**Background**

Contractors and growers who work on rough, wet ground need to move instruments and tools where a van can't go. They ask for a battery-electric, six-wheeled, skid-steer carrier platform that drives by remote control or by itself. Their payload frames, wheels and tow gear exist already.

**Goals**

- Carry 450 kg, with its centre of mass up to 250 mm above the mounting points.
- Climb a 30-degree slope straight up with that load, for a minute at a time, and hold there with the power off.
- Reach at least 6 km/h on the level, and turn on the spot.
- Run for three hours on a charge, from a 48 V supply with 4 kW of rated drive power.
- Sense obstacles ahead. A person at any corner can stop it.
- Be towable on level ground when it has no power.

**Constraints**

- Payload frames bolt down with M12 screws in two rows of four, 357 mm apart lengthwise and 483 mm between rows. They are flat underneath.
- Wheels come from the users' stock: 16 x 7.00-6, with four M12 x 1.5 studs on a 100 mm circle and a 60 mm pilot.
- Tow shackles have a 22 mm pin.
- It passes a 1.0 m gate, is at most 1.75 m long, and seats the payload no higher than 650 mm.
- Ground clearance is at least 100 mm, unladen.
- Empty mass is 380 kg.
- It works outdoors in rain and mud and is hosed down: IP65.
- Volume is 40 a year. The maker is a sheet-metal and welding shop with a small machine shop. Tooling stops at welding jigs; there are no moulds or press dies.

**Design reasoning**

**What the slope asks of the drive**

My group masses add up to 425 kg: 157 for the welded hull, 53 for gearmotors, 49 for battery and tray, and so on. With the payload that makes 875 kg. At a rolling resistance of 0.05, a 30-degree slope needs 875 x 9.81 x (0.5 + 0.05 x 0.866) = 4,660 N.

Six hub motors would do without a transmission, but on a slope the weight moves to the downhill wheels and the uphill motors do little. Each would have to be larger than a sixth of the drive, and six sets of cables would sit in the mud. One motor a side sends its torque to whichever wheels grip.

Each side gets a 2 kW, 3,000 rpm servo motor with 6.4 N m rated and 18 N m peak. A 20:1 gearbox and a 13-to-21-tooth chain stage give 32.3:1. At 94% efficiency that is 194 N m rated and 547 N m peak a side. On a 203 mm tyre radius, both sides give 1,910 N and 5,390 N. Rated torque therefore covers 9 degrees (1,767 N), and the steep slope uses the peak. Two 120 mm fans blow air up round the motors, but the hull is sealed and sheds heat only through its walls. How long the motors can give rated torque in there is to be worked out before release.

**A hull under the payload's two rows**

The payload rows are 483 mm apart, so I put the hull's side walls on those lines. Eight turned posts pass through the deck and are welded to the walls, so the load goes straight down. A tube frame would need a separate sealed box and bearing brackets. A plate hull is frame, box and bracket at once.

The walls are 5 mm S355. An inner wall on each side makes a chain bay 123 mm wide. Motors, battery and inverters stand above the level of the bays. The wheels' centres lie 359 mm out, which makes the rover 892 mm wide. The axles are 420 mm apart, which leaves 14 mm between 406 mm tyres.

Sprung axles would change the chains' centre distances as they move, so the axles are rigid and the tyres are the springs. The middle axle sits 4.5 mm low: it takes more of the weight, and the end tyres scrub less in a turn.

**Three chains in one bay**

A single chain round three sprockets in line would barely touch the middle one. Instead, the gearbox drives the middle axle, and a separate loop runs from there to each end axle. The loops lie in lanes 36 mm apart; with pins 30.2 mm long they pass each other by 5.8 mm.

Peak torque pulls 547 / 0.0639 = 8.6 kN in the drive chain. Heavy 60HE chain breaks at 41.8 kN and may carry 9.8 kN, but bears only 6.3 kN for good. The full slope pulls 7.4 kN, so it is for short stretches here too.

Each axle loop has an idler that presses its top run down. Its 44 mm slot takes up 2.5% of wear. The drive chain is tightened by two jack screws that lift the whole gearmotor on its slotted plate.

**Axles that keep water out**

Each 42CrMo4 axle is 35 mm thick and runs in two bought flange bearings, one on the inner wall and one outside the hull, close to the wheel. If one pair of wheels carries everything, a wheel bears 4.3 kN at 101 mm from the outer bearing's mounting face. Over a section modulus of 4,210 mm³ that is 103 MPa. A sideways skid at a friction of 0.7 can add 3.0 kN x 203 mm, which makes it 248 MPa, or 272 with the torsion of a side's peak torque. Quenched and tempered, 42CrMo4 of this thickness yields at 750 MPa, so a single skid doesn't bend the axle. Fatigue at the keyways and the hub's edge has yet to be calculated.

The shaft seal and the bearing's pilot share a turned carrier. It is welded into the wall first, then faced and bored in one set-up, so welding distortion doesn't push the axle off the seal's centre. The hub sits on a keyed 1:10 taper and carries the users' four-stud wheel.

**Stopping without tipping**

A 16 N m spring brake on each motor gives 16 x 32.3 = 517 N m a side, or 5,090 N at the ground. The slope pulls 875 x 9.81 x 0.5 = 4,290 N, so the factor is 1.2. A much stronger brake could lift the uphill wheels.

With the payload's centre 250 mm up, the common centre lies 570 mm above the ground. On 20 degrees the uphill wheels lift at about 5,870 N, which is 9% above the peak drive and 5% above the 5,590 N that the spring brakes can reach. That is too close for an estimated centre, so this limit too waits for the wider axle spacing below. On 30 degrees with the same load they would lift at about 5,410 N, which leaves no margin. With the payload's centre 100 mm up it is 6,260 N. The controller therefore limits slope by load height, using an inertial unit.

Four stop buttons, one at each corner, and a switch behind each brake's release lever form the stop loop. It orders a quick stop, then cuts torque, the inverters' battery feed and the brakes' supply, so that their springs close them. A handle at the rear lifts both brakes for towing, and the drives stay dead meanwhile.

**Battery, cables and what looks ahead**

Lead-acid batteries of 48 V and 100 Ah would weigh about 120 kg. A lithium iron phosphate pack weighs 45 kg, and stands ahead of the gearboxes to balance the motors behind.

The inverters sit on aluminium spreaders on the side walls, close to their motors. Computer, radio and safety relay are in the front nose; isolator, fuse and contactors are in the rear one. Cables pass the bulkheads in grommets and run in saddles along the walls. The brake and encoder leads loop aft, so the gearmotor can move when its chain is tightened. A lidar on the bumper looks ahead; the hull hides what is behind.

The bumper's wings are light fenders, which alone would bear about 110 N at their tips by estimate. Someone may still put a foot there, so a brace of 20 x 8 mm flat steel, welded to each guard, hangs it from an ear of the hull. With 100 kg on the guard's rear end, the guard reaches about 230 MPa and the brace 260, against the 355 of S355. The guards are 30 mm high for this; at 20 mm they would reach 385 MPa. A load test has still to bear this out. Each brace hides 3 to 5 degrees of the lidar's view to the side.

**What forty a year allows**

Hull plates are laser cut, folded where needed and tapped singly, then located by tabs in the deck and by the jig. Bends replace welds where they can. The end and corner panels are 3 and 2 mm aluminium 5052; hatches and belly cover are 3 mm steel. Axles, hubs, posts and pillars are turned. Wheels, bearings, plate sprockets, chains and gearmotors are bought.

Lids sit on closed-cell EPDM foam squeezed by a third, with steel washers as stops, so a screw can't crush it. Hatch screws are countersunk, and the posts stand 1 mm above the middle hatch and 0.5 mm above the end ones, so a flat frame seats on the posts.

**Building it, and getting back in**

The hull is welded, its bearing seats are masked, and it is powder coated. Each side starts with the middle axle, pushed from outside through its sprocket hub. The axle chains are riveted above the bay before the end axles go in. Idlers, covers, fans and inverters follow, then gearmotors, trays, battery, panels, bumper and wheels.

The belly cover opens the way to the axle chains' adjusters and the inner bearings. Renewing a chain is slower: the battery comes out, for an axle chain its end axle too, and for a rear one both gearmotors.

**Check against the brief**

- Payload, 450 kg: to be load tested; it puts 552 N on each of eight posts if shared evenly.
- 30-degree climb and hold: missed for tall loads, which are limited to 20 degrees. With the centre at most 100 mm up, drive and brake suffice by calculation; heating is to be tested, and so is grip, since the climb needs a friction of at least tan 30° = 0.58. For the tall load the end axles must stand further apart, until the uphill wheels stay down on 30 degrees with a margin, against peak drive and spring brakes alike; how far is to be worked out, because turning on the spot then takes more torque.
- Speed: met, 3,000 rpm / 32.3 on a 203 mm tyre radius gives 7.1 km/h against 6.
- Turning on the spot: to be tested; I estimate 470 N m a side against 547. End axles even a tenth further apart make that about 517, too close for an estimate, so the motors need more peak torque, within the 626 N m that the chain may carry (9.8 kN x 0.0639 m). The controller must hold the extra back on slopes, where it could lift the uphill wheels.
- Three hours: to be tested. Level driving at 6 km/h takes 429 N x 1.67 m/s = 0.72 kW at the ground, or 2.2 of 4.8 kWh before the drive's losses and the electronics' own draw, which must be added.
- 48 V and 4 kW: met, with two 2 kW motors on a 48 V battery.
- Driving by remote control or by itself: radio, computer and lidar are in the model, but their software isn't; it must be written and tried out first.
- Sensing and stopping: met ahead and at all four corners; there is no view to the rear, nor along the flanks, which the wheels hide. Since it could back or swing into someone, it needs further lidars that cover the rear and both flanks, clear of the tow shackle and narrow enough for the gate.
- Towing: to be tested on level ground. The 26 mm eye takes the shackle and a handle lifts both brakes, but the pull that the handle and the idle gearing need is still to be measured.
- Payload and wheel interfaces: met, with M12 posts 357 and 483 mm apart, and four M12 x 1.5 studs on 100 mm round a 59.8 mm spigot for the 60 mm pilot.
- Size: met, 1,574 x 892 mm, payload seat at 548 mm, against 1,750, 1,000 and 650.
- Clearance: not shown yet against 100 mm. On unsquashed tyres it is 115.5 mm with the hull level and 110 mm when it rocks onto an end axle; how far the tyres sink under the empty rover is to be measured, and if it is more than the spare 10 mm, the bulkheads' lower edges must rise, and beyond 3.5 mm the chain bays' floors with them.
- Empty mass: missed, 425 kg estimated, and about 3 kg of cables, against 380. The steel hull is the largest share. Reaching 380 would take 48 kg out of its 157, and a lighter hull raises the common centre, so I ask the buyer whether 428 kg will do, plus what the wider axle spacing, the stronger motors and the further lidars add.
- IP65: to be tested.
- Volume and tooling: met, with welding jigs and no dies.

Open points, none of them in the model below yet:
- Axle spacing, motor torque, and rear and side lidars: each holds up release.
- Empty mass: release also waits for the buyer's answer.
- Motor heat in the sealed hull, axle fatigue and the driving software: each must be settled before release.

design.py (build123d, millimetres) builds the pieces and their assembly, and ends with product, the parts list, where each made piece names the folder of its shop programs. Its other words: bodies: what moves as one, the first standing still; joins: how the copies of a body hold; joints: a tree, each at 0 in the pose drawn; couples: gears, screws, belts and cables; followers: pushed along until they touch; rolls: how it runs on the floor; cables: drawn only; order: each copy with the way it comes from, and how far; show: about six seconds of the product at work; along: threaded on before the wire is fixed; carries: the load of its use; yearly: how many are made in a year; spec: the ratings, loads, sizes and flows of such a product; drives: what moves each axis; tools: tool points with their payload. Part 1 of 5:

FILE: design.py
"""Six-wheeled skid-steer carrier. X forward, Y left, Z up; the origin lies on the floor under the middle axle."""

import math

from build123d import *


LENGTH, CLEARANCE, PAYLOAD_KG = 1574, 115.5, 450
HEAVY, STOUT, PLATE, MEDIUM, SHEET, SKIN, THIN = 8, 6, 5, 4, 3, 2, 1.5  # sheet gauges
GASKET, FOAM, GASKET_GAP = 1.2, 1.5, 1  # solid EPDM and closed-cell EPDM foam, free; both squeezed
HATCH_FOAM, HATCH_GAP, HATCH_LAND = 3, 2, 10  # thicker and narrow under the hatches, whose screws are far apart
GASKET_STOP, STOP_BORE, STOP_HOLE = 10, 5.3, 9.6  # steel washers, captive in the foam, on which the screws clamp
PASS = {3: 3.4, 4: 4.5, 5: 5.5, 6: 6.6, 8: 9, 12: 13.5, 16: 17.5}  # clearance holes
THREAD = {3: 0.5, 4: 0.7, 5: 0.8, 6: 1, 8: 1.25, 12: 1.75, 16: 2}  # coarse pitches
CORE, FINE = {3: 2.5, 4: 3.3, 5: 4.2, 6: 5, 8: 6.8, 12: 10.2, 16: 14}, 1.5  # tap drills; pitch of the fine threads
SUNK = 2.24  # ISO 10642 head, in diameters
EDGE_BREAK = 0.4  # on the cut edges that a hand meets, which are drawn square
UP = (Align.CENTER, Align.CENTER, Align.MIN)
DOWN = (Align.CENTER, Align.CENTER, Align.MAX)


def grid(x, y):
    return [(i * x, j * y) for i in (1, -1) for j in (1, -1)]


# Deck
DECK_TOP, DECK_X, DECK_Y, DECK_CORNER, DECK_R = 542, 723, 392, 102, 90
DECK_UNDER = DECK_TOP - PLATE
POST_PITCH, POST_Y = 357, 241.5  # eight M12 payload points, on the lines of the walls
POSTS = [(k * POST_PITCH, side * POST_Y) for side in (1, -1) for k in (-1.5, -0.5, 0.5, 1.5)]
POST_D, POST_L, POST_THREAD, POST_DRILLED, POST_MOUTH = 32, 36, 24, 28, 14
POST_HEAD, POST_RISE = 27, 6  # a payload seats on the posts' heads, which stand 1 above the hatches
TAB_L, TAB_H, TAB_PLAY = 30, 3, 0.4
WALL_TABS = (-POST_PITCH, 0, POST_PITCH)
HATCH_X, HATCH_Y, HATCH_CORNER = 517.5, 214.5, (45, 40)  # a corner's cut, and the radius at both its ends
END_HATCH_AT, END_HATCH_X, END_HATCH_CORNER = 618.5, 80, (25, 30)
HATCH_EDGE, HATCH_SCREW_X, HATCH_SCREW_Y = 9.5, 320, 122
HATCH_LAP = 21.5  # the hatches overlap their openings by this
HATCH_HOLES = [*grid(HATCH_X - HATCH_EDGE, HATCH_SCREW_Y), *grid(HATCH_SCREW_X, HATCH_Y - HATCH_EDGE), (0, HATCH_Y - HATCH_EDGE), (0, HATCH_EDGE - HATCH_Y)]
END_HATCH_HOLES = [*grid(END_HATCH_X - HATCH_EDGE, HATCH_SCREW_Y), (0, HATCH_Y - HATCH_EDGE), (0, HATCH_EDGE - HATCH_Y)]
HATCH_SCREWS = [*HATCH_HOLES, *[(end * END_HATCH_AT + x, y) for end in (1, -1) for x, y in END_HATCH_HOLES]]
STIFFENER_L, STIFFENER_W, STIFFENER_H = 370, 50, 18
FILM, FILM_HOLE = 0.5, 10  # a bonded skin hides the antenna's window in each end hatch, and lets radio through
STRIP_IN, STRIP_X, STRIP_R, STRIP_LIP, STRIP_PITCH = 258, 668, 30, 10, 305
STRIP_HOLES = [*[(k * STRIP_PITCH, 272) for k in range(-2, 3)], *[((k + 0.5) * STRIP_PITCH, 372) for k in range(-2, 2)], (622, 333), (-622, 333)]
STRIP_SCREWS = [(side * x, side * y) for side in (1, -1) for x, y in STRIP_HOLES]

# Hull
WALL_IN, WALL_OUT = POST_Y - PLATE / 2, POST_Y + PLATE / 2
BULKHEAD_AT = 1.5 * POST_PITCH
BULKHEAD_IN, BULKHEAD_OUT = BULKHEAD_AT - PLATE / 2, BULKHEAD_AT + PLATE / 2
BULKHEAD_Y, LOBE_Y, LOBE_R, LOBE_INNER_R, KEEL_Z = 257, 97, 30, 15, 131
TROUGH_Z, TROUGH_R, FLOOR_Z = 119, 10, 135
BELLY_X, BELLY_Y, BELLY_R, BELLY_LAP, BELLY_EDGE, BELLY_PITCH = 465, 95, 35, 25, 10, 172  # the way to the chain adjusters and inner bearings
BELLY_HOLES = [*[((k + 0.5) * BELLY_PITCH, side * (BELLY_Y - BELLY_EDGE)) for side in (1, -1) for k in range(-3, 3)], (BELLY_X - BELLY_EDGE, 0), (BELLY_EDGE - BELLY_X, 0)]
INNER_Y, INNER_TOP, INNER_FLANGE_Y = 111, 310, 70  # inner wall of the chain bay
BAY_Y, TROUGH_SEAM = INNER_Y + PLATE, 155  # the butt weld lies inboard of both axle chains
BAY_WINDOW, BAY_WINDOW_AT = (90, 110, 15), (170, 215)  # a hand feels and oils each axle chain through it, from the belly
COVER_HOLES_X, COVER_HOLE_Y, COVER_L, COVER_OUT, COVER_LIP = (160, 450), 84, 380, 232, 16
CHEEK_X, CHEEK_KNEE = 716, 331
EAR_X, EAR_Z, EAR_HALF, EAR_HOLE_X, EAR_PITCH = 737, 471, 36, 727, 28
CHEEK_WINDOW_Z, CHEEK_STRUT = 259, 20
NOSE_X, NOSE_FLOOR = 710, 262
NOSE_WINDOW_Y, END_Z, NOSE_WINDOW_HALF = 215, 436, 76
PANEL_Y, PANEL_TOP, PANEL_EDGE = 238, 535, 8
PANEL_HOLES = [*[(y, z - END_Z) for y in (-169, 0, 169) for z in (346.5, 526)], *grid(PANEL_Y - PANEL_EDGE, 41)]
INTERFACE_AT, INTERFACE_PITCH = (-141.5, 383 - END_Z), 113
DUCT_Z, PORT_Y, PORT_Z, PORT_D, PORT_BORE = 294, 205, 470, 40, 32  # grommets in the bulkheads
BOX_PORT_X, BOX_PORT_Z, BOX_PORT_D, BOX_PORT_BORE = 470, 492, 30, 24  # grommets to the side boxes
TOP_PORT_Z, RELEASE_CABLE_Z = 510, 517  # one more of these, for the brake release
GLAND_AT, GLAND_D, GLAND_AF, GLAND_THREAD = (566, -99), 16, 22, 12

# Side boxes and lights
SHELF_TOP, SHELF_X, SHELF_CORNER, SHELF_R = 438, 689, 94, 25
BOX_X, BOX_Y, BOX_CORNER = 680, 390, 97
BOX_MID = (SHELF_TOP + DECK_UNDER) / 2
CORNER_L, CORNER_H, CORNER_WINDOW, SWITCH_AT, SWITCH_HOLE = 128, 93, (90, 54), 26.5, 22.3  # IEC 60947-5-1 22 mm mounting
SCREW_ROW = 39.5
CORNER_HOLES = grid(47, SCREW_ROW)
LIP_STANDOFF, WEB_STANDOFF, STANDOFF_AF, STANDOFF_STUD = 15, 8, 7, 8
LIGHT_HALF, LIGHT_LIP, LIGHT_WEB, LIGHT_X, LIGHT_LIP_X = 43.5, 33, 17, 566, 535
LIP_HOLES = [hole for x in (80, 277, 438) for hole in grid(x, SCREW_ROW)]
WEB_HOLES = [(549, 0), (-549, 0)]
LAMP_AT, LAMP_L, LAMP_W, LENS_RIM, LENS_PLAY = 302, 460, 24, 4, 0.5
LED_L, LED_W, LED_T, LED_LEADS, LED_SPIGOT, LED_SPIGOT_L = 440, 12, 3, (202, 178), 11, 7  # both M8 plugs lie by a corner window
TONGUE_X, TONGUE_HALF, TONGUE_FOOT, TONGUE_GAP, NAME_PLATE = 55, 14, -21, 3, (88, 24, 1)
STOP_BASE, STOP_SHROUD, STOP_SHROUD_H, STOP_HEAD, STOP_RISE, STOP_TRAVEL, SWITCH_DEPTH = 54, 50, 26, 31, 35, 5, 47
KEY_BEZEL, KEY_RIM, KEY_RISE, BARREL_D, BARREL_L = 28, 9, 36, 22, 13

# Bumper and hitch
LUG_Y, LUG_X, LUG_FOOT, LUG_TOP = 97, 571, 120, 177
LUG_HOLES = [(553, 130), (553, 158)]
ARM_Y = LUG_Y + HEAVY
ARM_END, ARM_TAB_X, ARM_TAB_L = 706, 695, 14
CARRIER_BACK, CARRIER_FRONT, CARRIER_NOSE = 683, 718, 750
RAMP_FROM, RAMP_TO, RAMP_SLOT, WING_Y, WING_TOP = 143, 212, (12, 52), 322, 225  # the wings are light fenders, which the braces hold up under a foot
CARRIER_TOP = LUG_TOP + STOUT
GUARD_X, GUARD_Y, GUARD_CORNER, GUARD_START, GUARD_H, GUARD_R = 717, 413, 57, 215, 30, 16
GUARD_GAP = 20
GUARD_LUG_Y, GUARD_TAB_L = 276, 18
GUARD_LUG_L, GUARD_HOLES = 90, (-35, 35)
BRACE_W, BRACE_Y, BRACE_KNEES, BRACE_RECESS = 20, 331, (425, 233), 10  # each brace hangs a guard from the hull's ear, and carries a person
LIDAR_X, LIDAR_W, LIDAR_BASE, LIDAR_H, LIDAR_COLLAR, LIDAR_DOME = 717, 65, 25, 60, 50, 43
LIDAR_HOLES, LIDAR_PORT, LIDAR_LEAD_Z, TIE_X = grid(24, 18), 16, 170, 630
HITCH_END, HITCH_Z, HITCH_EYE, HITCH_R = LENGTH - CARRIER_NOSE, NOSE_FLOOR - HEAVY, 26, 36  # towing eye, with a departure angle of 36 degrees
HITCH_HALF, HITCH_FLANK, HITCH_ARM_Y, HITCH_TOE, SNIPE = 100, 25, 45, 735, 8

# Wheels: 16 x 7.00-6 turf tyres on rims with four M12 studs on a 100 mm circle
AXLE_PITCH, MIDDLE_Z, AXLE_DROP = 420, 203, 4.5  # the middle axle sits low, which eases turning
END_AXLE_Z = MIDDLE_Z + AXLE_DROP
AXLE_SPOTS = [(AXLE_PITCH, END_AXLE_Z), (0, MIDDLE_Z), (-AXLE_PITCH, END_AXLE_Z)]
WHEEL_Y, TYRE_R, TYRE_HALF, TYRE_BELLY, SHOULDER_R, TREAD, TYRE_WALL = 359, MIDDLE_Z, 87, 132, 24, 5, 6
BLOCKS, BLOCK_ARC, BLOCK_W, BLOCK_PITCH, LUG_ROOT = 40, 5.5, 21, 27, 156
RIM_R, RIM_HALF, BEAD_R, BEAD_HALF, WELL_R, RIM_T, BEAD_GRIP = 90, 66, 76, 57, 68, 2.5, 1.6
DISC_T, PILOT_D, STUD_PCD, STUD_D, STUD_SEAT, STUD_KNURL, STUD_L = 4, 60, 100, 12, 13, 13.06, 34
CONE_HOLE, CONE_MOUTH, CONE_ANGLE, WHEEL_NUT = 14, 18, 60, (19, 3, 12)  # the nuts' seats; a nut across flats, below and above the disc's face

# Axles
UCF_SIDE, UCF_BOLTS, UCF_HOLE, UCF_FLANGE, UCF_HEIGHT, UCF_BOSS = 117, 92, 14, 16, 34, 89  # UCF207
UCF_RING, UCF_RING_FROM, UCF_RING_TO, UCF_HOLLOW, UCF_HOLLOW_DEEP = 46, 1.5, 44.4, 98, 5.6
UCF_HOLES = grid(UCF_BOLTS / 2, UCF_BOLTS / 2)
UCFC_D, UCFC_PCD, UCFC_FLANGE, UCFC_HEIGHT, UCFC_BOSS, UCFC_PILOT, UCFC_PILOT_L, UCFC_RING_FROM = 135, 110, 9, 26, 82, 90, 8, -6.5  # UCFC207
UCFC_HOLES = grid(UCFC_PCD / math.sqrt(8), UCFC_PCD / math.sqrt(8))
WELD_NUT, WELD_NUT_HOLE = (19, 10, 14.8, 1.4), 15  # DIN 929 M12: across flats, height, and its pilot's diameter and height
GRUB, GRUB_AT, GRUB_TURNS = 8, UCF_RING_TO - UCF_RING_FROM - 6, (30, 150)  # the two grub screws of its inner ring
AXLE_D, JOURNAL_PLAY, AXLE_THREAD, AXLE_FROM, AXLE_TO, CHAMFER = 35, 0.02, 20, 61, 383, 1
TAPER, SEAT_FROM, SEAT_TO, RELIEF_D, RELIEF_W = 10, 300, 345, 17.7, 4  # the hub's seat is a 1:10 taper; its M20 x 1.5 nut is tightened to 250 N m; DIN 76 relief diameter
CLIP_GROOVE, CLIP_SLOT, CLIP_T = 33, 1.6, 1.5  # DIN 471
CLIP_Y = INNER_Y - UCF_RING_TO
AXLE_KEY, HUB_KEY, DRIVE_KEY = (10, 8, 100, 5), (8, 7, 40, 4), (10, 8, 63, 5)  # DIN 6885 A: width, height, length, depth in the shaft
KEY_CLEAR = 0.3
HUB_D, HUB_FLANGE_D, HUB_FLANGE_T, HUB_POCKET, HUB_FROM, HUB_POCKET_Y, HUB_TO = 62, 128, 12, 46, 301, 348, 367  # 6.6 clear of the bearing; hull, bearings and taper stray by 3.9 at most
HUB_FACE = WHEEL_Y
SEAL_OD, SEAL_W, SEAL_DEEP, SEAL_PRESS = 52, 7, 16.5, 0.25  # DIN 3760 35 x 52 x 7, with its press allowance
CARRIER_D, CARRIER_L, CARRIER_FLANGE_T, CARRIER_BORE = 80, 24, 14, 44  # its bore lets the axle's key through
CARRIER_RECESS = UCFC_PILOT_L + 0.5  # bored with the seal's seat, so that the bearing's pilot centres the axle in the seal
SPACER_D, SPACER_BORE, SPACER_PASS, FIT = 48, 35.5, 56, 0.05

# Chain drive, ISO 606 60HE: it breaks at 41.8 kN, may carry 9.8 kN and bears 6.3 kN for good; peak torque pulls 8.6 kN
PITCH, ROLLER, LINK_H, OUTER_LINK_H, LINK_T, INNER_W, PIN_D, PIN_L, TOOTH_W = 19.05, 11.91, 18.1, 15.6, 3.2, 12.57, 5.96, 30.2, 11.8
AXLE_TEETH, SMALL_TEETH, IDLER_TEETH, AXLE_LINKS, DRIVE_LINKS = 21, 13, 13, 66, 36
DRIVE_Y, CHAIN_LANE = 139, 36  # the chains are riveted endless, and pass each other's pins by 5.8
REAR_Y, FRONT_Y = DRIVE_Y + CHAIN_LANE, DRIVE_Y + 2 * CHAIN_LANE
SPROCKET_HUB_Y, SPROCKET_HUB_L = 128, AXLE_KEY[2]  # the sprockets of an axle are welded to one hub, as long as the key: 120 MPa at peak torque
MIDDLE_BORE, SIMPLEX_BORE, COLLAR_D, SET_SCREW, SET_SCREW_L = 56, 60, 66, 8, 12
PINION_HUB, PINION_L = 56, 70  # 120 MPa on its key at peak torque
TOOTH_CHAMFER = (2.4, 9.5)  # ASME B29.1, width and height: both sides of each tooth lead the chain's plates in
IDLER_X, IDLER_SLOT = 270, (214, 258)  # it presses the top run down; the slot takes up 2.5% of wear
IDLER_BORE, IDLER_RING, IDLER_W, IDLER_HUB = 25, 33, 20.6, 52  # double-row bearing 3205: C0 14.3 kN, against 5.4 at peak torque and 8.8 with a worn chain
PILLAR_D, PILLAR_FOOT, PILLAR_L, PILLAR_BOLT, IDLER_STAND = 44, 7, 35, 16, 20  # one bolt, at 220 N m, clamps the pillar to its channel; the other end is free
PILLAR_GROOVE, PILLAR_SLOT, PILLAR_CLIP_T = 23.9, 1.3, 1.2  # DIN 471
CHANNEL_W, CHANNEL_R, CHANNEL_Z, SPANNER_SLOT = 78, 8, (150, 292), 44  # the channels stand on the inner wall, which also locates the sprockets; a socket spanner passes that wall
WEAR_AT, WEAR_L, WEAR_EDGES, WEAR_HOLES = AXLE_PITCH / 2, 300, (-12, 44), [(-115, 32), (115, 32)]  # a slack lower run rides on this strip
WELD_STUD, STUD_PASS = (6, 16, 7.5, 1), 8.5  # ISO 13918 PT, set through a template: thread, length, and its flange's diameter and height

# Gearmotor: 20:1 bevel-planetary gearbox, 2 kW servo motor with brake and encoder
RATIO, EFFICIENCY, MOTOR_RATED, MOTOR_PEAK, MOTOR_RPM = 20, 0.94, 6.4, 18, 3000
FRAME, GEAR_PILOT, GEAR_HOLES, GEAR_STAGE, GEAR_L = 110, 80, grid(42, 42), 135, 160
OUTPUT_D, OUTPUT_COLLAR = 35, 45
MOTOR_PILOT, MOTOR_SHAFT, MOTOR_SHAFT_L, MOTOR_HOLES, MOTOR_FLANGE, MOTOR_KEY = 95, 19, 35, grid(46, 46), 14, (6, 6, 25, 3.5)
INPUT_HUB, INPUT_SCREW, MOTOR_KEY_AT = 36, 5, 19.5
MOTOR_L, STATOR, ROTOR_D, BRAKE_L, ENCODER_D, ENCODER_L = 204, (96, 40, 130), 58, 52, 80, 38
TERMINAL_BOX, TERMINAL_BOX_AT = (38, 60, 84), 157
LEVER_AT, LEVER_HOOP, LEVER_W, LEVER_PIN, LEVER_L, LEVER_SWING = 14, (51, 54), 12, 8, 98, 10  # the brake's hand release
MONITOR_AT, MONITOR, MONITOR_BUSH, MONITOR_PIN, MONITOR_STROKE = 70, (20, 30, 36), (12, 11), 7, 14  # a switch behind each lever opens in its first 2 mm, before the brake lifts
MOUNT_X, MOUNT_HEAD_X, MOUNT_FOOT, MOUNT_KNEE, MOUNT_TOP, MOUNT_ARCH_X, MOUNT_ARCH_Z = 110, 80, 204, 285, 516, 68, 272
MOUNT_WAIST_X, MOUNT_WAIST_TOP = 64, 370  # the slack drive chain is pulled out beside this waist, where a riveting tool reaches both ends of its pins
MOUNT_BOLTS = [(side * 92, z) for side in (1, -1) for z in (222, 258)]
MOUNT_SLOT, MOUNT_SHIFT = 16, 4  # the plate moves 4 down and 12 up, which takes up 3% of wear
STAY_X, STAY_Z, STAY_D, STAY_SPIGOT, STAY_THREAD, STAY_DRILLED = 62, 488, 24, 12, 26, 30  # two stays hold the plate's head to the side wall
STAYS = [(side * STAY_X, STAY_Z) for side in (1, -1)]
JACK_W, JACK_AT, JACK_SCREW_L = 28, 16, 30  # two screws stand on the stays, and lift the gearmotor to tension its chain
GUARD_SCREWS_X, DRIVE_GUARD_HALF, DRIVE_GUARD_OUT, DRIVE_GUARD_DOWN, DRIVE_GUARD_FORK = (-22, 22), 48, 44, 186, 64

# Electrics
BATTERY_AT, BATTERY, BATTERY_EAR, BATTERY_HOLES, TRAY_L = 292, (390, 340, 196), 20, grid(120, 180), 354
BATTERY_SOCKET_Z, BATTERY_SOCKETS = 160, {"plus": 22, "charge": 0, "minus": -22, "can": 48, "controller": -48}  # above the gearboxes, under the hatch
TRAY_TOP = INNER_TOP + SKIN + HEAVY
WALL_UNIT_AT, WALL_UNIT_Z, WALL_UNIT_HOLES, WALL_UNIT_BASE, SPREADER = 345, 372, grid(85, 45), (190, 110, 9), (220, 116, 6)
INVERTER_BODY, POST_STEP, POST_AT, INVERTER_SOCKET_STEP, SOCKET_ROWS = (150, 104, 45), 28, 30, 32, (39, 19)
CONVERTER_BODY, CONVERTER_LEADS = (140, 96, 28), (-18, 54, 18, -54)
RACK, RACK_HOLES, BUFFER_D, BUFFER_H, BUFFER_STUD = (350, 140), grid(163, 58), 20, 15, 18
RACK_X = BULKHEAD_OUT + BUFFER_H + MEDIUM
SOCKET_D, SOCKET_H = 12, 6
MAIN, FEED, TWIN, COAX, SIGNAL = 12, 9, 7, 6, 5  # cables over the sheath: 35 mm2; 16 or 2 x 4 mm2; 2 x 2.5 mm2; twin aerial lead; 6 mm2, 2 x 0.75 mm2 or signal cores
COMPUTER = {"at": (-95, 0), "base": (110, 110), "body": (110, 86, 50), "holes": grid(45, 49), "sockets": [(-36, 20), (-36, -20), (36, 24), (36, -24), (0, 0)]}
RADIO = {"at": (-13, 34), "base": (40, 64), "body": (40, 42, 24), "holes": [(0, 26.5), (0, -26.5)], "sockets": [(0, -10), (-9, 10), (9, 10)]}
IMU = {"at": (-13, -34), "base": (40, 60), "body": (40, 38, 20), "holes": [(0, 24.5), (0, -24.5)], "sockets": [(0, 0)]}
RELAY = {"at": (136, 0), "base": (36, 116), "body": (36, 92, 70), "holes": [(0, 52), (0, -52)], "sockets": [(x, y) for y in (27, 9, -9, -27) for x in (-8, 8)]}
FUSE_BOX = {"at": (-86, -48), "base": (74, 40), "body": (54, 40, 26), "holes": [(32, 0), (-32, 0)], "sockets": [(x, y) for y in (8, -8) for x in (-19.5, -6.5, 6.5, 19.5)]}
PRECHARGE = {"at": (51, -46), "base": (54, 40), "body": (34, 40, 26), "holes": [(22, 0), (-22, 0)], "sockets": grid(8, 8)}
RESISTOR_X, RESISTOR, RESISTOR_AIR, RESISTOR_FEET, RESISTOR_HOLES = -120, (110, 100, 50), 8, 160, grid(70, 40)  # its feet hold it off the wall, and its own fan cools it
RESISTOR_FAN, RESISTOR_SOCKET = 76, -16
FAN, FAN_DEPTH, FAN_FLANGE, FAN_BORE, FAN_HUB, FAN_STRUT, FAN_BLADES, FAN_HOLES = 120, 25, 4, 115.6, 42, 3.4, 7, grid(52.5, 52.5)
FAN_TRAY, FAN_PITCH = (320, 190), 130  # two fans blow the belly's air up round both motors, and on along hatch and walls
BOARD_AT, BOARD, BOARD_HOLES, BOARD_STANDOFF, HEADER_PIN = (64, 0), (100, 110, 1.6), grid(45, 50), 10, 6
BOARD_PLUGS = {"right lights": (-27, 46), "key": (-9, 46), "supply": (9, 46), "left lights": (27, 46), "computer": (-26, -46), "battery": (-2, -46), "relay": (24, -46)}
SWITCH_PITCH, SWITCH_ROW, SWITCH_BASE, SWITCH_HOLES = 76, 18, (68, 76), [(28, -6), (-28, -6)]
TERMINAL_PITCH, TERMINAL_Y, TERMINAL_H, TERMINAL_D = SWITCH_PITCH / 2, -26, 36, 16
SWITCH_SPOTS = [(k * SWITCH_PITCH, SWITCH_ROW) for k in (-1.5, -0.5, 0.5, 1.5)]  # isolator, fuse, two contactors
DUCT_SPREAD = 7  # the battery's two leads lie this far from the centre plane
BLOCK_SPOTS = [(u, SWITCH_ROW + TERMINAL_Y - TERMINAL_PITCH) for u in (DUCT_SPREAD - TERMINAL_PITCH / 2, 1.5 * SWITCH_PITCH)]  # minus, plus
BLOCK_BASE, BLOCK_HOLES, BLOCK_SOCKETS = (68, 44), [(-28, -17), (28, -17)], [(-22, 0), (-4, 0)]
BUSBAR_W, LUG_L = 20, 28
RING_D, RING_T, RING_REACH, RING_SLEEVE, RING_H = 15, 1, 14, 6.7, 18  # ring terminals, bent upright
CAN_D, CAN_Y, CAN_H, COIL_SOCKETS = 48, 12, 56, [(-10, 12), (10, 12)]
REAR_FITTINGS = {  # place, thread, and the head's diameter and height
    "charge": (-160, -36, 32, 46, 22), "payload": (160, -36, 25, 36, 18), "vent": (-165, 55, 12, 18, 7),
    "isolator": (SWITCH_SPOTS[0][0], SWITCH_ROW + CAN_Y, 22, 48, 8), "release": (0, 55, 22, 34, 8)}
FITTING_DEPTH, ISOLATOR_SHAFT, ISOLATOR_SOCKET, HANDLE = 24, 8, 12, (56, 14, 20)
CUP_D, CUP_L, BALL_D, CROSS_PIN, CARDAN = 20, 20, 10, 3, (16, 24)  # the isolator's jointed shaft takes up 3 mm between panel and tray
PLUNGER_D, RELEASE_TRAVEL = 14, 17
ANTENNA_Y, ANTENNA, ANTENNA_WINDOW = -100, (76, 14), 56  # one in each end hatch, level with its top and beyond the payload's posts
CLIPS_X, CLIP_Z, CLIP_ROOM, TRAY_CLIPS_X = (-160, 20, 200), 456, 32, (-145, 145)


def seat_d(y):
    return AXLE_D - (y - SEAT_FROM) / TAPER


def pitch_radius(teeth):
    return PITCH / 2 / math.sin(math.pi / teeth)


def tip_radius(teeth):
    return pitch_radius(teeth) + 0.21 * PITCH


def chain_legs(wheels):
    """For wheels (x, y, teeth) listed clockwise: where each run leaves its wheel, its length, and the wrap on the next wheel, in pitches.
    A wheel outside the loop has its teeth negative."""
    pairs = list(zip(wheels, wheels[1:] + wheels[:1]))
    leave, runs = [], []
    for a, b in pairs:
        apart, step = math.dist(a[:2], b[:2]), pitch_radius(a[2]) - pitch_radius(b[2])
        leave.append(math.atan2(b[1] - a[1], b[0] - a[0]) + math.acos(step / apart))
        runs.append(math.sqrt(apart**2 - step**2) / PITCH)
    wraps = [(p - q) % math.copysign(math.tau, b[2]) / math.tau * b[2] for p, q, (_, b) in zip(leave, leave[1:] + leave[:1], pairs)]
    return list(zip(pairs, leave, runs, wraps))


def tensioned(wheels_for, slack, tight, links):
    """The wheels with the adjustable one set so that the chain is taut."""
    for _ in range(40):
        middle = (slack + tight) / 2
        length = sum(run + wrap for *_, run, wrap in chain_legs(wheels_for(middle)))
        slack, tight = (middle, tight) if length < links else (slack, middle)
    return wheels_for(slack)


def chain_pins(wheels):
    """Every pin of the chain, and the angle of a tooth gap on each wheel after the first, which has one on top."""
    legs, pins, gaps = chain_legs(wheels), [], []
    along = ((legs[0][1] - math.pi / 2) / math.tau * wheels[0][2]) % 1
    for (a, b), leave, run, wrap in legs:
        out = Vector(math.cos(leave), math.sin(leave))
        while along < run:
            pins.append(Vector(a[:2]) + out * pitch_radius(a[2]) + Vector(out.Y, -out.X) * along * PITCH)
            along += 1
        along -= run
        gaps.append(math.degrees(leave) - along * 360 / b[2] + 180 * (b[2] < 0))
        while along < wrap:
            pins.append(Vector(b[:2]) + out.rotate(Axis.Z, -along * 360 / b[2]) * pitch_radius(b[2]))
            along += 1
        along -= wrap
    return pins, gaps


AXLE_LOOP = tensioned(lambda high: [(0, 0, AXLE_TEETH), (IDLER_X, high, -IDLER_TEETH), (AXLE_PITCH, AXLE_DROP, AXLE_TEETH)], 60, 0, AXLE_LINKS)
DRIVE_LOOP = tensioned(lambda high: [(0, 0, AXLE_TEETH), (0, high, SMALL_TEETH)], 150, 250, DRIVE_LINKS)
IDLER_Z = MIDDLE_Z + AXLE_LOOP[1][1]
DRIVE_Z = MIDDLE_Z + DRIVE_LOOP[1][1]
SLOT_Z, SLOT_L = sum(IDLER_SLOT) / 2, IDLER_SLOT[1] - IDLER_SLOT[0]


# Sketches that several pieces share


def outline(*corners):
    """A closed outline; a corner's third number is its radius."""
    with BuildSketch() as sketch:
        with BuildLine():
            Polyline(*[corner[:2] for corner in corners], close=True)
        make_face()
        for x, y, *radius in corners:
            if radius:
                fillet(sketch.vertices().sort_by_distance((x, y, 0))[0], radius[0])
    return sketch.sketch


def both_ways(*half):
    """The corners of an outline, or of a line, that is symmetric about its y axis."""
    return [*half, *[(-x, *rest) for x, *rest in reversed(half)]]


def four_ways(*quarter):
    return both_ways(*[(x, -y, *rest) for x, y, *rest in reversed(quarter)], *quarter)


def folded(line, thickness, radius):
    """The section of a bent sheet: line is one face, the metal lies to its left, radius is inside the bends."""
    points = [Vector(point) for point in line]
    left = [Vector(a.Y - b.Y, b.X - a.X).normalized() for a, b in zip(points, points[1:])]
    near, far = [], []
    for point, before, after in zip(points, left[:1] + left, left + left[-1:]):
        other = point + (before + after) * (thickness / (1 + before.dot(after)))
        turn = before.cross(after).Z
        radii = [radius + thickness, radius] if turn > 1e-9 else [radius, radius + thickness] if turn < -1e-9 else []
        near.append((point.X, point.Y, *radii[:1]))
        far.append((other.X, other.Y, *radii[1:]))
    return outline(*near, *reversed(far))


def turned(*corners):
    """Half the section of a round piece, as (radius, height) corners about z."""
    return Plane.XZ * outline(*corners)


def circles(spots, d):
    with BuildSketch() as sketch:
        with Locations(*spots):
            Circle(d / 2)
    return sketch.sketch


def axle_pattern(holes):
    return [(x + u, z + v) for x, z in AXLE_SPOTS for u, v in holes]


def keyway_top(shaft, key):
    _, height, _, depth = key
    return shaft / 2 + height - depth + KEY_CLEAR


def keyway(shaft, key):
    width, top = key[0], keyway_top(shaft, key)
    return outline((0, -width / 2), (top, -width / 2), (top, width / 2), (0, width / 2))


WALL_UNIT_SCREWS = [(end * WALL_UNIT_AT + u, WALL_UNIT_Z + v) for end in (1, -1) for u, v in WALL_UNIT_HOLES]
POST_FOOT = DECK_UNDER - POST_L
POST_NOTCH = POST_D / 2 + 0.1
WALL_TAB_TOP = DECK_UNDER + TAB_H


# The hull weldment


def make_side_wall():
    with BuildPart() as wall:
        with BuildSketch(Plane.YZ):
            add(folded([(TROUGH_SEAM - WALL_OUT, TROUGH_Z), (0, TROUGH_Z), (0, WALL_TAB_TOP)], PLATE, TROUGH_R))
        extrude(amount=BULKHEAD_IN, both=True)
        with BuildSketch(Plane.XZ):
            with Locations((0, DECK_UNDER)):
                Rectangle(2 * BULKHEAD_IN, TAB_H, align=(Align.CENTER, Align.MIN))
            with Locations(*[(x, DECK_UNDER) for x in WALL_TABS]):
                Rectangle(TAB_L, TAB_H, align=(Align.CENTER, Align.MIN), mode=Mode.SUBTRACT)
            with Locations(*[(x, POST_FOOT) for x, y in POSTS if y > 0]):
                Rectangle(2 * POST_NOTCH, POST_L + TAB_H, align=(Align.CENTER, Align.MIN))
            add(circles(AXLE_SPOTS, CARRIER_D + 0.3))
            add(circles(STAYS, STAY_SPIGOT + 0.3))
            add(circles(WALL_UNIT_SCREWS, 5))
            add(circles([(BOX_PORT_X, BOX_PORT_Z), (-BOX_PORT_X, BOX_PORT_Z)], BOX_PORT_D))
        extrude(amount=PLATE, mode=Mode.SUBTRACT)
    return wall.part


COVER_SCREWS = [(end * x, COVER_HOLE_Y) for end in (1, -1) for x in COVER_HOLES_X]


def make_inner_wall():
    with BuildPart() as wall:
        with BuildSketch(Plane.YZ):
            add(folded([(INNER_FLANGE_Y - INNER_Y, INNER_TOP - PLATE), (0, INNER_TOP - PLATE), (0, TROUGH_Z), (TROUGH_SEAM - INNER_Y, TROUGH_Z)], PLATE, TROUGH_R))
        extrude(amount=BULKHEAD_IN, both=True)
        with BuildSketch(Plane.XZ):
            add(circles(AXLE_SPOTS, SPACER_PASS))
            add(circles(axle_pattern(UCF_HOLES), WELD_NUT_HOLE))
            with Locations((IDLER_X, SLOT_Z), (-IDLER_X, SLOT_Z)):
                SlotCenterToCenter(SLOT_L, SPANNER_SLOT, rotation=90)
            with Locations(*[(x, z + MOUNT_SHIFT) for x, z in MOUNT_BOLTS]):
                SlotCenterToCenter(MOUNT_SLOT, PASS[12], rotation=90)
            with Locations(*both_ways(BAY_WINDOW_AT)):
                RectangleRounded(*BAY_WINDOW)
        extrude(amount=-PLATE, mode=Mode.SUBTRACT)
        with BuildSketch(Plane.XY.offset(INNER_TOP)):
            add(circles([(x, y - INNER_Y) for x, y in COVER_SCREWS], 5))
        extrude(amount=-PLATE, mode=Mode.SUBTRACT)
    return wall.part


def channel_face(chain_y):
    return chain_y + TOOTH_W / 2 - IDLER_STAND


def make_idler_channel(chain_y):
    foot, head = CHANNEL_Z
    with BuildPart() as channel:
        with BuildSketch(Plane.XZ.offset(SLOT_Z - foot)):
            add(folded(both_ways((CHANNEL_W / 2, channel_face(chain_y) - BAY_Y), (CHANNEL_W / 2, 0))[::-1], PLATE, CHANNEL_R))
        extrude(amount=foot - head)
        with BuildSketch():
            SlotCenterToCenter(SLOT_L, PASS[PILLAR_BOLT], rotation=90)
        extrude(amount=PLATE, mode=Mode.SUBTRACT)
    return channel.part


def make_front_channel():
    return make_idler_channel(FRONT_Y)


def make_rear_channel():
    return make_idler_channel(REAR_Y)


def make_wear_strip():
    near, far = WEAR_EDGES
    with BuildPart() as strip:
        with BuildSketch():
            add(outline(*both_ways((WEAR_L / 2, near, 4), (WEAR_L / 2, far, 4))))
            add(circles(WEAR_HOLES, STUD_PASS), mode=Mode.SUBTRACT)
        extrude(amount=PLATE)
    return strip.part


STAY_L = WALL_IN - BAY_Y - HEAVY


def make_stay():
    with BuildPart() as stay:
        Cylinder(STAY_D / 2, STAY_L, align=DOWN)
        with Locations((0, 0, -STAY_L)):
            Cylinder(STAY_SPIGOT / 2, PLATE, align=DOWN)
        Hole(6, STAY_THREAD)
        Hole(CORE[12] / 2, STAY_DRILLED)
    return stay.part


def belly_sketch(inset=0):
    with BuildSketch() as sketch:
        RectangleRounded(2 * (BELLY_X - inset), 2 * (BELLY_Y - inset), BELLY_R - inset)
    return sketch.sketch


def make_floor():
    with BuildPart() as floor:
        with BuildSketch():
            Rectangle(2 * BULKHEAD_IN, 2 * INNER_Y)
            add(belly_sketch(BELLY_LAP), mode=Mode.SUBTRACT)
            add(circles(BELLY_HOLES, 4), mode=Mode.SUBTRACT)
        extrude(amount=MEDIUM)
    return floor.part


BULKHEAD_PORTS = [(PORT_Y, PORT_Z), (-PORT_Y, PORT_Z), (0, DUCT_Z)]
BUFFER_SPOTS = [(u, END_Z + v) for u, v in RACK_HOLES]


def make_bulkhead():
    under_shelf, beside_post = SHELF_TOP - SHEET, POST_Y - POST_NOTCH
    with BuildPart() as bulkhead:
        with BuildSketch():
            add(outline(*both_ways(
                (LOBE_Y - LOBE_INNER_R, KEEL_Z, LOBE_INNER_R), (LOBE_Y, CLEARANCE, LOBE_INNER_R), (BULKHEAD_Y, CLEARANCE, LOBE_R),
                (BULKHEAD_Y, under_shelf), (WALL_OUT, under_shelf), (WALL_OUT, POST_FOOT), (beside_post, POST_FOOT),
                (beside_post, DECK_UNDER), (TAB_L / 2, DECK_UNDER), (TAB_L / 2, WALL_TAB_TOP))))
            add(circles(BULKHEAD_PORTS, PORT_D), mode=Mode.SUBTRACT)
            add(circles([(0, TOP_PORT_Z)], BOX_PORT_D), mode=Mode.SUBTRACT)
            add(circles(BUFFER_SPOTS, PASS[6]), mode=Mode.SUBTRACT)
        extrude(amount=PLATE)
    return bulkhead.part


EAR_HOLES = [(EAR_HOLE_X, EAR_Z + k * EAR_PITCH) for k in (-1, 0, 1)]


def make_cheek():
    ear, slope, beside_post = EAR_X - CHEEK_X, CHEEK_X - CHEEK_KNEE, BULKHEAD_AT + POST_NOTCH
    window_x = BULKHEAD_OUT + 2 * PLATE
    with BuildPart() as cheek:
        with BuildSketch():
            add(outline(
                (BULKHEAD_OUT, BULKHEAD_OUT - slope), (CHEEK_X, CHEEK_KNEE, 6), (CHEEK_X, EAR_Z - EAR_HALF - ear, 6), (EAR_X, EAR_Z - EAR_HALF, 10),
                (EAR_X, EAR_Z + EAR_HALF, 10), (CHEEK_X, EAR_Z + EAR_HALF + ear, 6), (CHEEK_X, DECK_UNDER), (beside_post, DECK_UNDER),
                (beside_post, POST_FOOT), (BULKHEAD_OUT, POST_FOOT)))
            add(outline((window_x, window_x - slope + CHEEK_STRUT, 3), (CHEEK_WINDOW_Z + slope - CHEEK_STRUT, CHEEK_WINDOW_Z, 3), (window_x, CHEEK_WINDOW_Z, 3)), mode=Mode.SUBTRACT)
            add(circles(EAR_HOLES, 5), mode=Mode.SUBTRACT)
        extrude(amount=PLATE / 2, both=True)
    return cheek.part


def make_nose(gland=False):
    with BuildPart() as nose:
        with BuildSketch(Plane.XZ):
            add(folded([(BULKHEAD_OUT, NOSE_FLOOR), (NOSE_X - CHEEK_KNEE + NOSE_FLOOR, NOSE_FLOOR), (NOSE_X, CHEEK_KNEE), (NOSE_X, DECK_UNDER)], MEDIUM, MEDIUM))
        extrude(amount=WALL_IN, both=True)
        with BuildSketch(Plane.YZ.offset(NOSE_X)):
            with Locations((0, END_Z)):
                RectangleRounded(2 * NOSE_WINDOW_Y, 2 * NOSE_WINDOW_HALF, 10)
            add(circles([(u, END_Z + v) for u, v in PANEL_HOLES], 4))
        extrude(amount=-MEDIUM, mode=Mode.SUBTRACT)
        if gland:
            with Locations((*GLAND_AT, NOSE_FLOOR)):
                Cylinder(GLAND_D / 2 + 0.15, MEDIUM, align=UP, mode=Mode.SUBTRACT)
    return nose.part


def make_front_nose():
    return make_nose(gland=True)


def make_rear_nose():
    return make_nose()


def make_lug():
    with BuildPart() as lug:
        with BuildSketch():
            add(outline((BULKHEAD_OUT, LUG_FOOT), (LUG_X, LUG_FOOT, 14), (LUG_X, LUG_TOP, 18), (BULKHEAD_OUT, LUG_TOP)))
            add(circles(LUG_HOLES, 8), mode=Mode.SUBTRACT)
        extrude(amount=HEAVY / 2, both=True)
    return lug.part


def make_payload_post():
    with BuildPart() as post:
        Cylinder(POST_HEAD / 2, PLATE + POST_RISE, align=DOWN)
        chamfer(post.edges().group_by(Axis.Z)[-1], CHAMFER / 2)
        with Locations((0, 0, -PLATE - POST_RISE)):
            Cylinder(POST_D / 2, POST_L, align=DOWN)
        CounterSinkHole(6, POST_MOUTH / 2, POST_THREAD, counter_sink_angle=90)
        Hole(CORE[12] / 2, POST_DRILLED)
    return post.part


def hatch_sketch(half, corner, inset=0):
    x, y, cut, radius = half - inset, HATCH_Y - inset, corner[0] - inset * (2 - math.sqrt(2)), corner[1] - inset
    return outline(*four_ways((x, y - cut, radius), (x - cut, y, radius)))


def make_deck():
    with BuildPart() as deck:
        with BuildSketch():
            add(outline(*four_ways((DECK_X, DECK_Y - DECK_CORNER, DECK_R), (DECK_X - DECK_CORNER, DECK_Y, DECK_R))))
            add(hatch_sketch(HATCH_X, HATCH_CORNER, HATCH_LAP), mode=Mode.SUBTRACT)
            with GridLocations(2 * END_HATCH_AT, 0, 2, 1):
                add(hatch_sketch(END_HATCH_X, END_HATCH_CORNER, HATCH_LAP), mode=Mode.SUBTRACT)
            with GridLocations(POST_PITCH, 2 * POST_Y, len(WALL_TABS), 2):
                Rectangle(TAB_L + TAB_PLAY, PLATE + TAB_PLAY, mode=Mode.SUBTRACT)
            with GridLocations(2 * BULKHEAD_AT, 0, 2, 1):
                Rectangle(PLATE + TAB_PLAY, TAB_L + TAB_PLAY, mode=Mode.SUBTRACT)
            add(circles(POSTS, POST_HEAD + TAB_PLAY), mode=Mode.SUBTRACT)
            add(circles(HATCH_SCREWS, 4), mode=Mode.SUBTRACT)
            add(circles(STRIP_SCREWS, 5), mode=Mode.SUBTRACT)
        extrude(amount=-PLATE)
    return deck.part


def make_shelf():
    with BuildPart() as shelf:
        with BuildSketch():
            add(outline(*both_ways((SHELF_X, WALL_OUT), (SHELF_X, DECK_Y - SHELF_CORNER, SHELF_R), (SHELF_X - SHELF_CORNER, DECK_Y, SHELF_R))))
        extrude(amount=-SHEET)
    return shelf.part


def corner_face(end, hand, height=0):
    """The slanted face of a side box: z points out of it, x toward the vehicle's end."""
    middle = (end * (BOX_X - BOX_CORNER / 2), hand * (BOX_Y - BOX_CORNER / 2), height)
    return Plane(middle, x_dir=(end, -hand, 0), z_dir=(end, hand, 0))


LED_HOLES = [(end * (LAMP_AT + u), 0) for end in (1, -1) for u in LED_LEADS]


def make_box_wall():
    with BuildPart() as wall:
        with BuildSketch():
            add(folded(both_ways((BOX_X, WALL_OUT), (BOX_X, BOX_Y - BOX_CORNER), (BOX_X - BOX_CORNER, BOX_Y)), MEDIUM, MEDIUM))
        extrude(amount=DECK_UNDER - BOX_MID, both=True)
        with BuildSketch(Plane.XZ.offset(-BOX_Y)):
            add(circles(LIP_HOLES + WEB_HOLES, 4))
            add(circles(LED_HOLES, LED_SPIGOT))
        extrude(amount=MEDIUM, mode=Mode.SUBTRACT)
        with BuildSketch(corner_face(1, 1), corner_face(-1, 1)):
            RectangleRounded(*CORNER_WINDOW, 8)
            add(circles(CORNER_HOLES, 4))
        extrude(amount=-MEDIUM, mode=Mode.SUBTRACT)
    return wall.part


# Hatches, strips and panels


def make_lid(shape, holes):
    with BuildPart() as lid:
        extrude(shape, SHEET, dir=(0, 0, 1))
        with Locations(*[(x, y, SHEET) for x, y in holes]):
            CounterSinkHole(PASS[4] / 2, SUNK * 2, counter_sink_angle=90)
    return lid.part


def make_hatch():
    return make_lid(hatch_sketch(HATCH_X, HATCH_CORNER), HATCH_HOLES)


def make_end_hatch():
    return make_lid(hatch_sketch(END_HATCH_X, END_HATCH_CORNER) - circles([(0, ANTENNA_Y)], ANTENNA_WINDOW), END_HATCH_HOLES)


def make_hatch_skin():
    with BuildPart() as skin:
        with BuildSketch():
            add(hatch_sketch(END_HATCH_X, END_HATCH_CORNER))
            add(circles(END_HATCH_HOLES, FILM_HOLE), mode=Mode.SUBTRACT)
        extrude(amount=FILM)
    return skin.part


def make_belly_cover():
    with BuildPart() as cover:
        with BuildSketch():
            add(belly_sketch())
            add(circles(BELLY_HOLES, PASS[4]), mode=Mode.SUBTRACT)
        extrude(amount=SHEET)
    return cover.part


def make_lid_gasket(half, corner, holes):  # a narrow land round the opening, and an ear round each stop
    with BuildPart() as gasket:
        with BuildSketch():
            add(hatch_sketch(half, corner, HATCH_LAP - HATCH_LAND))
            add(circles(holes, GASKET_STOP + 2 * HATCH_FOAM))
            add(hatch_sketch(half, corner, HATCH_LAP), mode=Mode.SUBTRACT)
            add(circles(holes, STOP_HOLE), mode=Mode.SUBTRACT)
        extrude(amount=HATCH_FOAM)
    return gasket.part


def make_hatch_gasket():
    return make_lid_gasket(HATCH_X, HATCH_CORNER, HATCH_HOLES)


def make_end_hatch_gasket():
    return make_lid_gasket(END_HATCH_X, END_HATCH_CORNER, END_HATCH_HOLES)


def make_belly_gasket():
    with BuildPart() as gasket:
        with BuildSketch():
            add(belly_sketch())
            add(belly_sketch(BELLY_LAP), mode=Mode.SUBTRACT)
            add(circles(BELLY_HOLES, STOP_HOLE), mode=Mode.SUBTRACT)
        extrude(amount=FOAM)
    return gasket.part


def make_stiffener():
    with BuildPart() as channel:
        with BuildSketch(Plane.XZ):
            add(folded(both_ways((STIFFENER_W / 2, -STIFFENER_H), (STIFFENER_W / 2, 0)), SKIN, SKIN))
        extrude(amount=STIFFENER_L / 2, both=True)
    return channel.part


def make_edge_strip():
    bend, drop = DECK_Y + SKIN, STRIP_LIP
    slant = BOX_X + BOX_Y - BOX_CORNER  # the ends follow the side box's corner
    with BuildPart() as strip:
        with BuildSketch(Plane.YZ):
            add(folded([(STRIP_IN, 0), (bend, 0), (bend + drop, -drop)], SKIN, SKIN))
        extrude(amount=STRIP_X, both=True)
        with BuildSketch():
            add(outline(*both_ways((STRIP_X, STRIP_IN, STRIP_R), (STRIP_X, slant - STRIP_X, STRIP_R), (slant - BOX_Y, BOX_Y), (slant - BOX_Y, bend + 2 * drop))))
            add(circles(STRIP_HOLES, PASS[5]), mode=Mode.SUBTRACT)
        extrude(amount=2 * drop, both=True, mode=Mode.INTERSECT)
    return strip.part


def panel_sketch(foot=CHEEK_KNEE, hole=PASS[4]):
    with BuildSketch() as sketch:
        add(outline(*both_ways((PANEL_Y, foot - END_Z, 3), (PANEL_Y, PANEL_TOP - END_Z, 3))))
        add(circles(PANEL_HOLES, hole), mode=Mode.SUBTRACT)
    return sketch.sketch

INTERFACE_HOLES = [(INTERFACE_AT[0] + k * INTERFACE_PITCH / 2, INTERFACE_AT[1]) for k in (1, -1)]


def make_front_panel():
    with BuildPart() as panel:
        with BuildSketch():
            add(panel_sketch())
            add(circles(INTERFACE_HOLES, PASS[4]), mode=Mode.SUBTRACT)
        extrude(amount=SHEET)
    return panel.part


def make_rear_panel():
    with BuildPart() as panel:
        with BuildSketch():
            add(panel_sketch())
            for u, v, d, *_ in REAR_FITTINGS.values():
                add(circles([(u, v)], d + 0.3), mode=Mode.SUBTRACT)
        extrude(amount=SHEET)
    return panel.part


def make_panel_gasket():
    with BuildPart() as gasket:
        with BuildSketch():
            add(panel_sketch(CHEEK_KNEE + MEDIUM, STOP_HOLE))
            RectangleRounded(2 * NOSE_WINDOW_Y, 2 * NOSE_WINDOW_HALF, 10, mode=Mode.SUBTRACT)
        extrude(amount=FOAM)
    return gasket.part


def make_corner_plate(thickness, switches=()):
    with BuildPart() as plate:
        with BuildSketch():
            RectangleRounded(CORNER_L, CORNER_H, 3)
            add(circles(CORNER_HOLES, PASS[4] if switches else STOP_HOLE), mode=Mode.SUBTRACT)
            if switches:
                add(circles([(u, 0) for u in switches], SWITCH_HOLE), mode=Mode.SUBTRACT)
            else:
                RectangleRounded(*CORNER_WINDOW, 8, mode=Mode.SUBTRACT)
        extrude(amount=thickness)
    return plate.part


def make_corner_panel():
    return make_corner_plate(SKIN, [-SWITCH_AT])


def make_key_panel():
    return make_corner_plate(SKIN, [-SWITCH_AT, SWITCH_AT])


def make_corner_gasket():
    return make_corner_plate(FOAM)


def make_light_panel():
    lip = LIP_STANDOFF - WEB_STANDOFF
    with BuildPart() as panel:
        with BuildSketch(Plane.YZ):
            add(folded(both_ways((-LIGHT_HALF, lip), (-LIGHT_LIP, lip), (-LIGHT_WEB, 0)), THIN, THIN))
        extrude(amount=LIGHT_X, both=True)
        with BuildSketch():
            add(outline(*four_ways((LIGHT_X, LIGHT_WEB - SKIN), (LIGHT_X - 6, LIGHT_WEB - SKIN), (LIGHT_X - 6, LIGHT_WEB + SKIN), (LIGHT_LIP_X, LIGHT_LIP - SKIN), (LIGHT_LIP_X, LIGHT_HALF, 2))))
            with GridLocations(2 * LAMP_AT, 0, 2, 1):
                SlotOverall(LAMP_L, LAMP_W, mode=Mode.SUBTRACT)
            with Locations(*[(side * (TONGUE_X - TONGUE_GAP / 2), 0) for side in (1, -1)]):
                Rectangle(TONGUE_GAP, 2 * TONGUE_HALF, mode=Mode.SUBTRACT)
            add(circles(LIP_HOLES + WEB_HOLES, PASS[4]), mode=Mode.SUBTRACT)
        extrude(amount=LIP_STANDOFF, mode=Mode.INTERSECT)
        with BuildSketch(Plane.YZ):  # the slot under the name plate runs through the bend
            add(outline((-TONGUE_HALF, 0), (-TONGUE_HALF, lip), (TONGUE_FOOT + lip * lip / (LIGHT_LIP - LIGHT_WEB), lip), (TONGUE_FOOT, 0)))
        extrude(amount=TONGUE_X, both=True, mode=Mode.SUBTRACT)
    return panel.part


def make_name_plate():
    with BuildPart() as plate:
        with BuildSketch():
            RectangleRounded(*NAME_PLATE[:2], 2)
        extrude(amount=NAME_PLATE[2])
    return plate.part


LENS_OUTLINE, LENS_STEP = (LAMP_L + 2 * LENS_RIM, LAMP_W + 2 * LENS_RIM), WEB_STANDOFF - GASKET_GAP
LENS_ROOM = (LAMP_L - LENS_RIM, LED_W + LENS_RIM, LED_T + 2)  # for the LED bar


def make_lens_gasket():  # foam tape, adhesive on both faces: it bonds and seals lens and LED bar to the wall
    with BuildPart() as gasket:
        with BuildSketch():
            SlotOverall(*LENS_OUTLINE)
            add(circles([(u, 0) for u in LED_LEADS], LED_SPIGOT), mode=Mode.SUBTRACT)
        extrude(amount=GASKET_GAP)
    return gasket.part


def make_lens():
    with BuildPart() as lens:
        with BuildSketch():
            SlotOverall(*LENS_OUTLINE)
        extrude(amount=LENS_STEP)
        with BuildSketch(Plane.XY.offset(LENS_STEP)):
            SlotOverall(LAMP_L - LENS_PLAY, LAMP_W - LENS_PLAY)
        extrude(amount=THIN)
        with BuildSketch():
            SlotOverall(*LENS_ROOM[:2])
        extrude(amount=LENS_ROOM[2], mode=Mode.SUBTRACT)
    return lens.part


# Bumper and hitch

ARM_CHORD_Z = LUG_TOP - 10
GUARD_BACK, GUARD_TAIL = GUARD_X - HEAVY, AXLE_PITCH + TYRE_R + GUARD_GAP


def make_bumper_arm():
    tab = ARM_TAB_L / 2
    with BuildPart() as arm:
        with BuildSketch():
            add(outline((BULKHEAD_OUT + PLATE, LUG_TOP, 3), (BULKHEAD_OUT + PLATE, LUG_FOOT, 3), (LUG_X, LUG_FOOT, 20), (594, 135, 20), (ARM_END, ARM_CHORD_Z, 3), (ARM_END, LUG_TOP),
                        (ARM_TAB_X + tab, LUG_TOP), (ARM_TAB_X + tab, LUG_TOP + TAB_H), (ARM_TAB_X - tab, LUG_TOP + TAB_H), (ARM_TAB_X - tab, LUG_TOP)))
            add(outline((597, 144, 4), (660, 162, 2), (660, ARM_CHORD_Z, 2), (597, ARM_CHORD_Z, 4)), mode=Mode.SUBTRACT)
            add(circles(LUG_HOLES, PASS[8]), mode=Mode.SUBTRACT)
        extrude(amount=MEDIUM / 2, both=True)
    return arm.part


def make_bumper_carrier():
    rise, middle = WING_TOP - CARRIER_TOP, (CARRIER_BACK + CARRIER_FRONT) / 2
    with BuildPart() as carrier:
        with BuildSketch(Plane.YZ):
            add(folded(both_ways((WING_Y, rise), (RAMP_TO, rise), (RAMP_FROM, 0)), STOUT, STOUT))
        extrude(amount=CARRIER_NOSE)
        with BuildSketch(Plane.XY.rotated((0, 0, -90))):  # in plan: across, forward
            add(outline(*both_ways((WING_Y - 18, CARRIER_BACK), (WING_Y, CARRIER_BACK + 18), (WING_Y, CARRIER_FRONT), (RAMP_FROM - 4, CARRIER_FRONT), (LIDAR_W / 2, CARRIER_NOSE, 100))))
            for side in (1, -1):
                add(outline((side * 50, 699, 3), (side * 92, 699, 3), (side * 92, 719, 3), (side * 50, 731, 3)), mode=Mode.SUBTRACT)
                with Locations((side * (ARM_Y + MEDIUM / 2), ARM_TAB_X)):
                    Rectangle(MEDIUM + TAB_PLAY, ARM_TAB_L + TAB_PLAY, mode=Mode.SUBTRACT)
                with Locations((side * GUARD_LUG_Y, GUARD_BACK - STOUT / 2)):
                    Rectangle(GUARD_TAB_L + TAB_PLAY, STOUT + TAB_PLAY, mode=Mode.SUBTRACT)
            add(circles([(v, LIDAR_X + u) for u, v in LIDAR_HOLES], PASS[3]), mode=Mode.SUBTRACT)
            add(circles([(0, LIDAR_X)], LIDAR_PORT), mode=Mode.SUBTRACT)
        extrude(amount=2 * rise, both=True, mode=Mode.INTERSECT)
        ramps = [Plane((middle, side * (RAMP_FROM + RAMP_TO) / 2, rise / 2), x_dir=(1, 0, 0), z_dir=(0, -side * rise, RAMP_TO - RAMP_FROM)) for side in (1, -1)]
        with BuildSketch(*ramps):
            RectangleRounded(*RAMP_SLOT, 5)
        extrude(amount=2 * STOUT, both=True, mode=Mode.SUBTRACT)
    return carrier.part


GUARD_LINE = [(GUARD_X, GUARD_START), (GUARD_X, GUARD_Y - GUARD_CORNER), (GUARD_X - GUARD_CORNER, GUARD_Y), (GUARD_TAIL, GUARD_Y)]


def make_guard():  # turned over for the right side
    with BuildPart() as guard:
        with BuildSketch():
            add(folded(GUARD_LINE, HEAVY, GUARD_R))
        extrude(amount=GUARD_H / 2, both=True)
        with Locations(*[Location((GUARD_X, GUARD_LUG_Y + y, 0), (0, 90, 0)) for y in GUARD_HOLES]):
            Hole(3, HEAVY)
    return guard.part


def make_wing_brace():  # its screws' heads are sunk, so that they fill the ear's threads and leave the front panel free
    high, low = BRACE_KNEES
    with BuildPart() as brace:
        with BuildSketch(Plane.YZ):
            add(folded([(WALL_OUT, EAR_Z + EAR_HALF), (WALL_OUT, high), (BRACE_Y, low), (BRACE_Y, WING_TOP - STOUT - GUARD_H)], HEAVY, HEAVY))
        extrude(amount=BRACE_W / 2, both=True)
        with Locations(*[Location((0, WALL_OUT + HEAVY, z), (-90, 0, 0)) for _, z in EAR_HOLES]):
            Hole(PASS[5] / 2, HEAVY)
            Hole(BRACE_RECESS / 2, SHEET)
    return brace.part


def make_guard_lug():  # it stands behind the guard, which bears on it when knocked
    top, tab = GUARD_H / 2, GUARD_TAB_L / 2
    with BuildPart() as lug:
        with BuildSketch():
            add(outline(*both_ways((GUARD_LUG_L / 2, -top, 3), (GUARD_LUG_L / 2, top), (tab, top), (tab, top + TAB_H))))
            add(circles([(y, 0) for y in GUARD_HOLES], PASS[6]), mode=Mode.SUBTRACT)
        extrude(amount=-STOUT)
    return lug.part


def make_lidar_shim():
    with BuildPart() as shim:
        with BuildSketch():
            RectangleRounded(LIDAR_W - 4, LIDAR_W - 4, 4)
            add(circles(LIDAR_HOLES, PASS[3]), mode=Mode.SUBTRACT)
            Circle(LIDAR_PORT / 2, mode=Mode.SUBTRACT)
        extrude(amount=THIN)
    return shim.part


def make_hitch_arm():  # its foot bears on the bulkhead where the floor backs it
    with BuildPart() as arm:
        with BuildSketch():
            add(outline((BULKHEAD_OUT, FLOOR_Z), (BULKHEAD_OUT + 2 * SNIPE, FLOOR_Z, 10), (HITCH_TOE, HITCH_Z - SNIPE, 4), (HITCH_TOE, HITCH_Z),
                        (BULKHEAD_OUT + SNIPE, HITCH_Z), (BULKHEAD_OUT, HITCH_Z - SNIPE)))
        extrude(amount=PLATE / 2, both=True)
    return arm.part


def make_hitch_plate():
    eye, flank = HITCH_END - HITCH_R, math.radians(HITCH_FLANK)
    back, apex = BULKHEAD_OUT + SNIPE, eye + HITCH_R / math.sin(flank)
    shoulder = apex - HITCH_HALF / math.tan(flank)
    with BuildPart() as plate:
        with BuildSketch():
            add(outline((back, -HITCH_HALF, 8), (shoulder, -HITCH_HALF, 40), (apex, 0, HITCH_R), (shoulder, HITCH_HALF, 40), (back, HITCH_HALF, 8)))
            add(circles([(eye, 0)], HITCH_EYE), mode=Mode.SUBTRACT)
        extrude(amount=HEAVY)
    return plate.part


# Axles and their fittings; z runs outward along the axle, x toward the key

AXLE_KEY_Y, HUB_KEY_Y = SPROCKET_HUB_Y + SPROCKET_HUB_L / 2, (SEAT_FROM + SEAT_TO) / 2
JOURNAL_D, SEAT_D, CENTRE_HOLE = AXLE_D - JOURNAL_PLAY, seat_d(HUB_KEY_Y), 6  # 60 degree centres
JOURNAL_TO = SEAT_FROM + JOURNAL_PLAY * TAPER
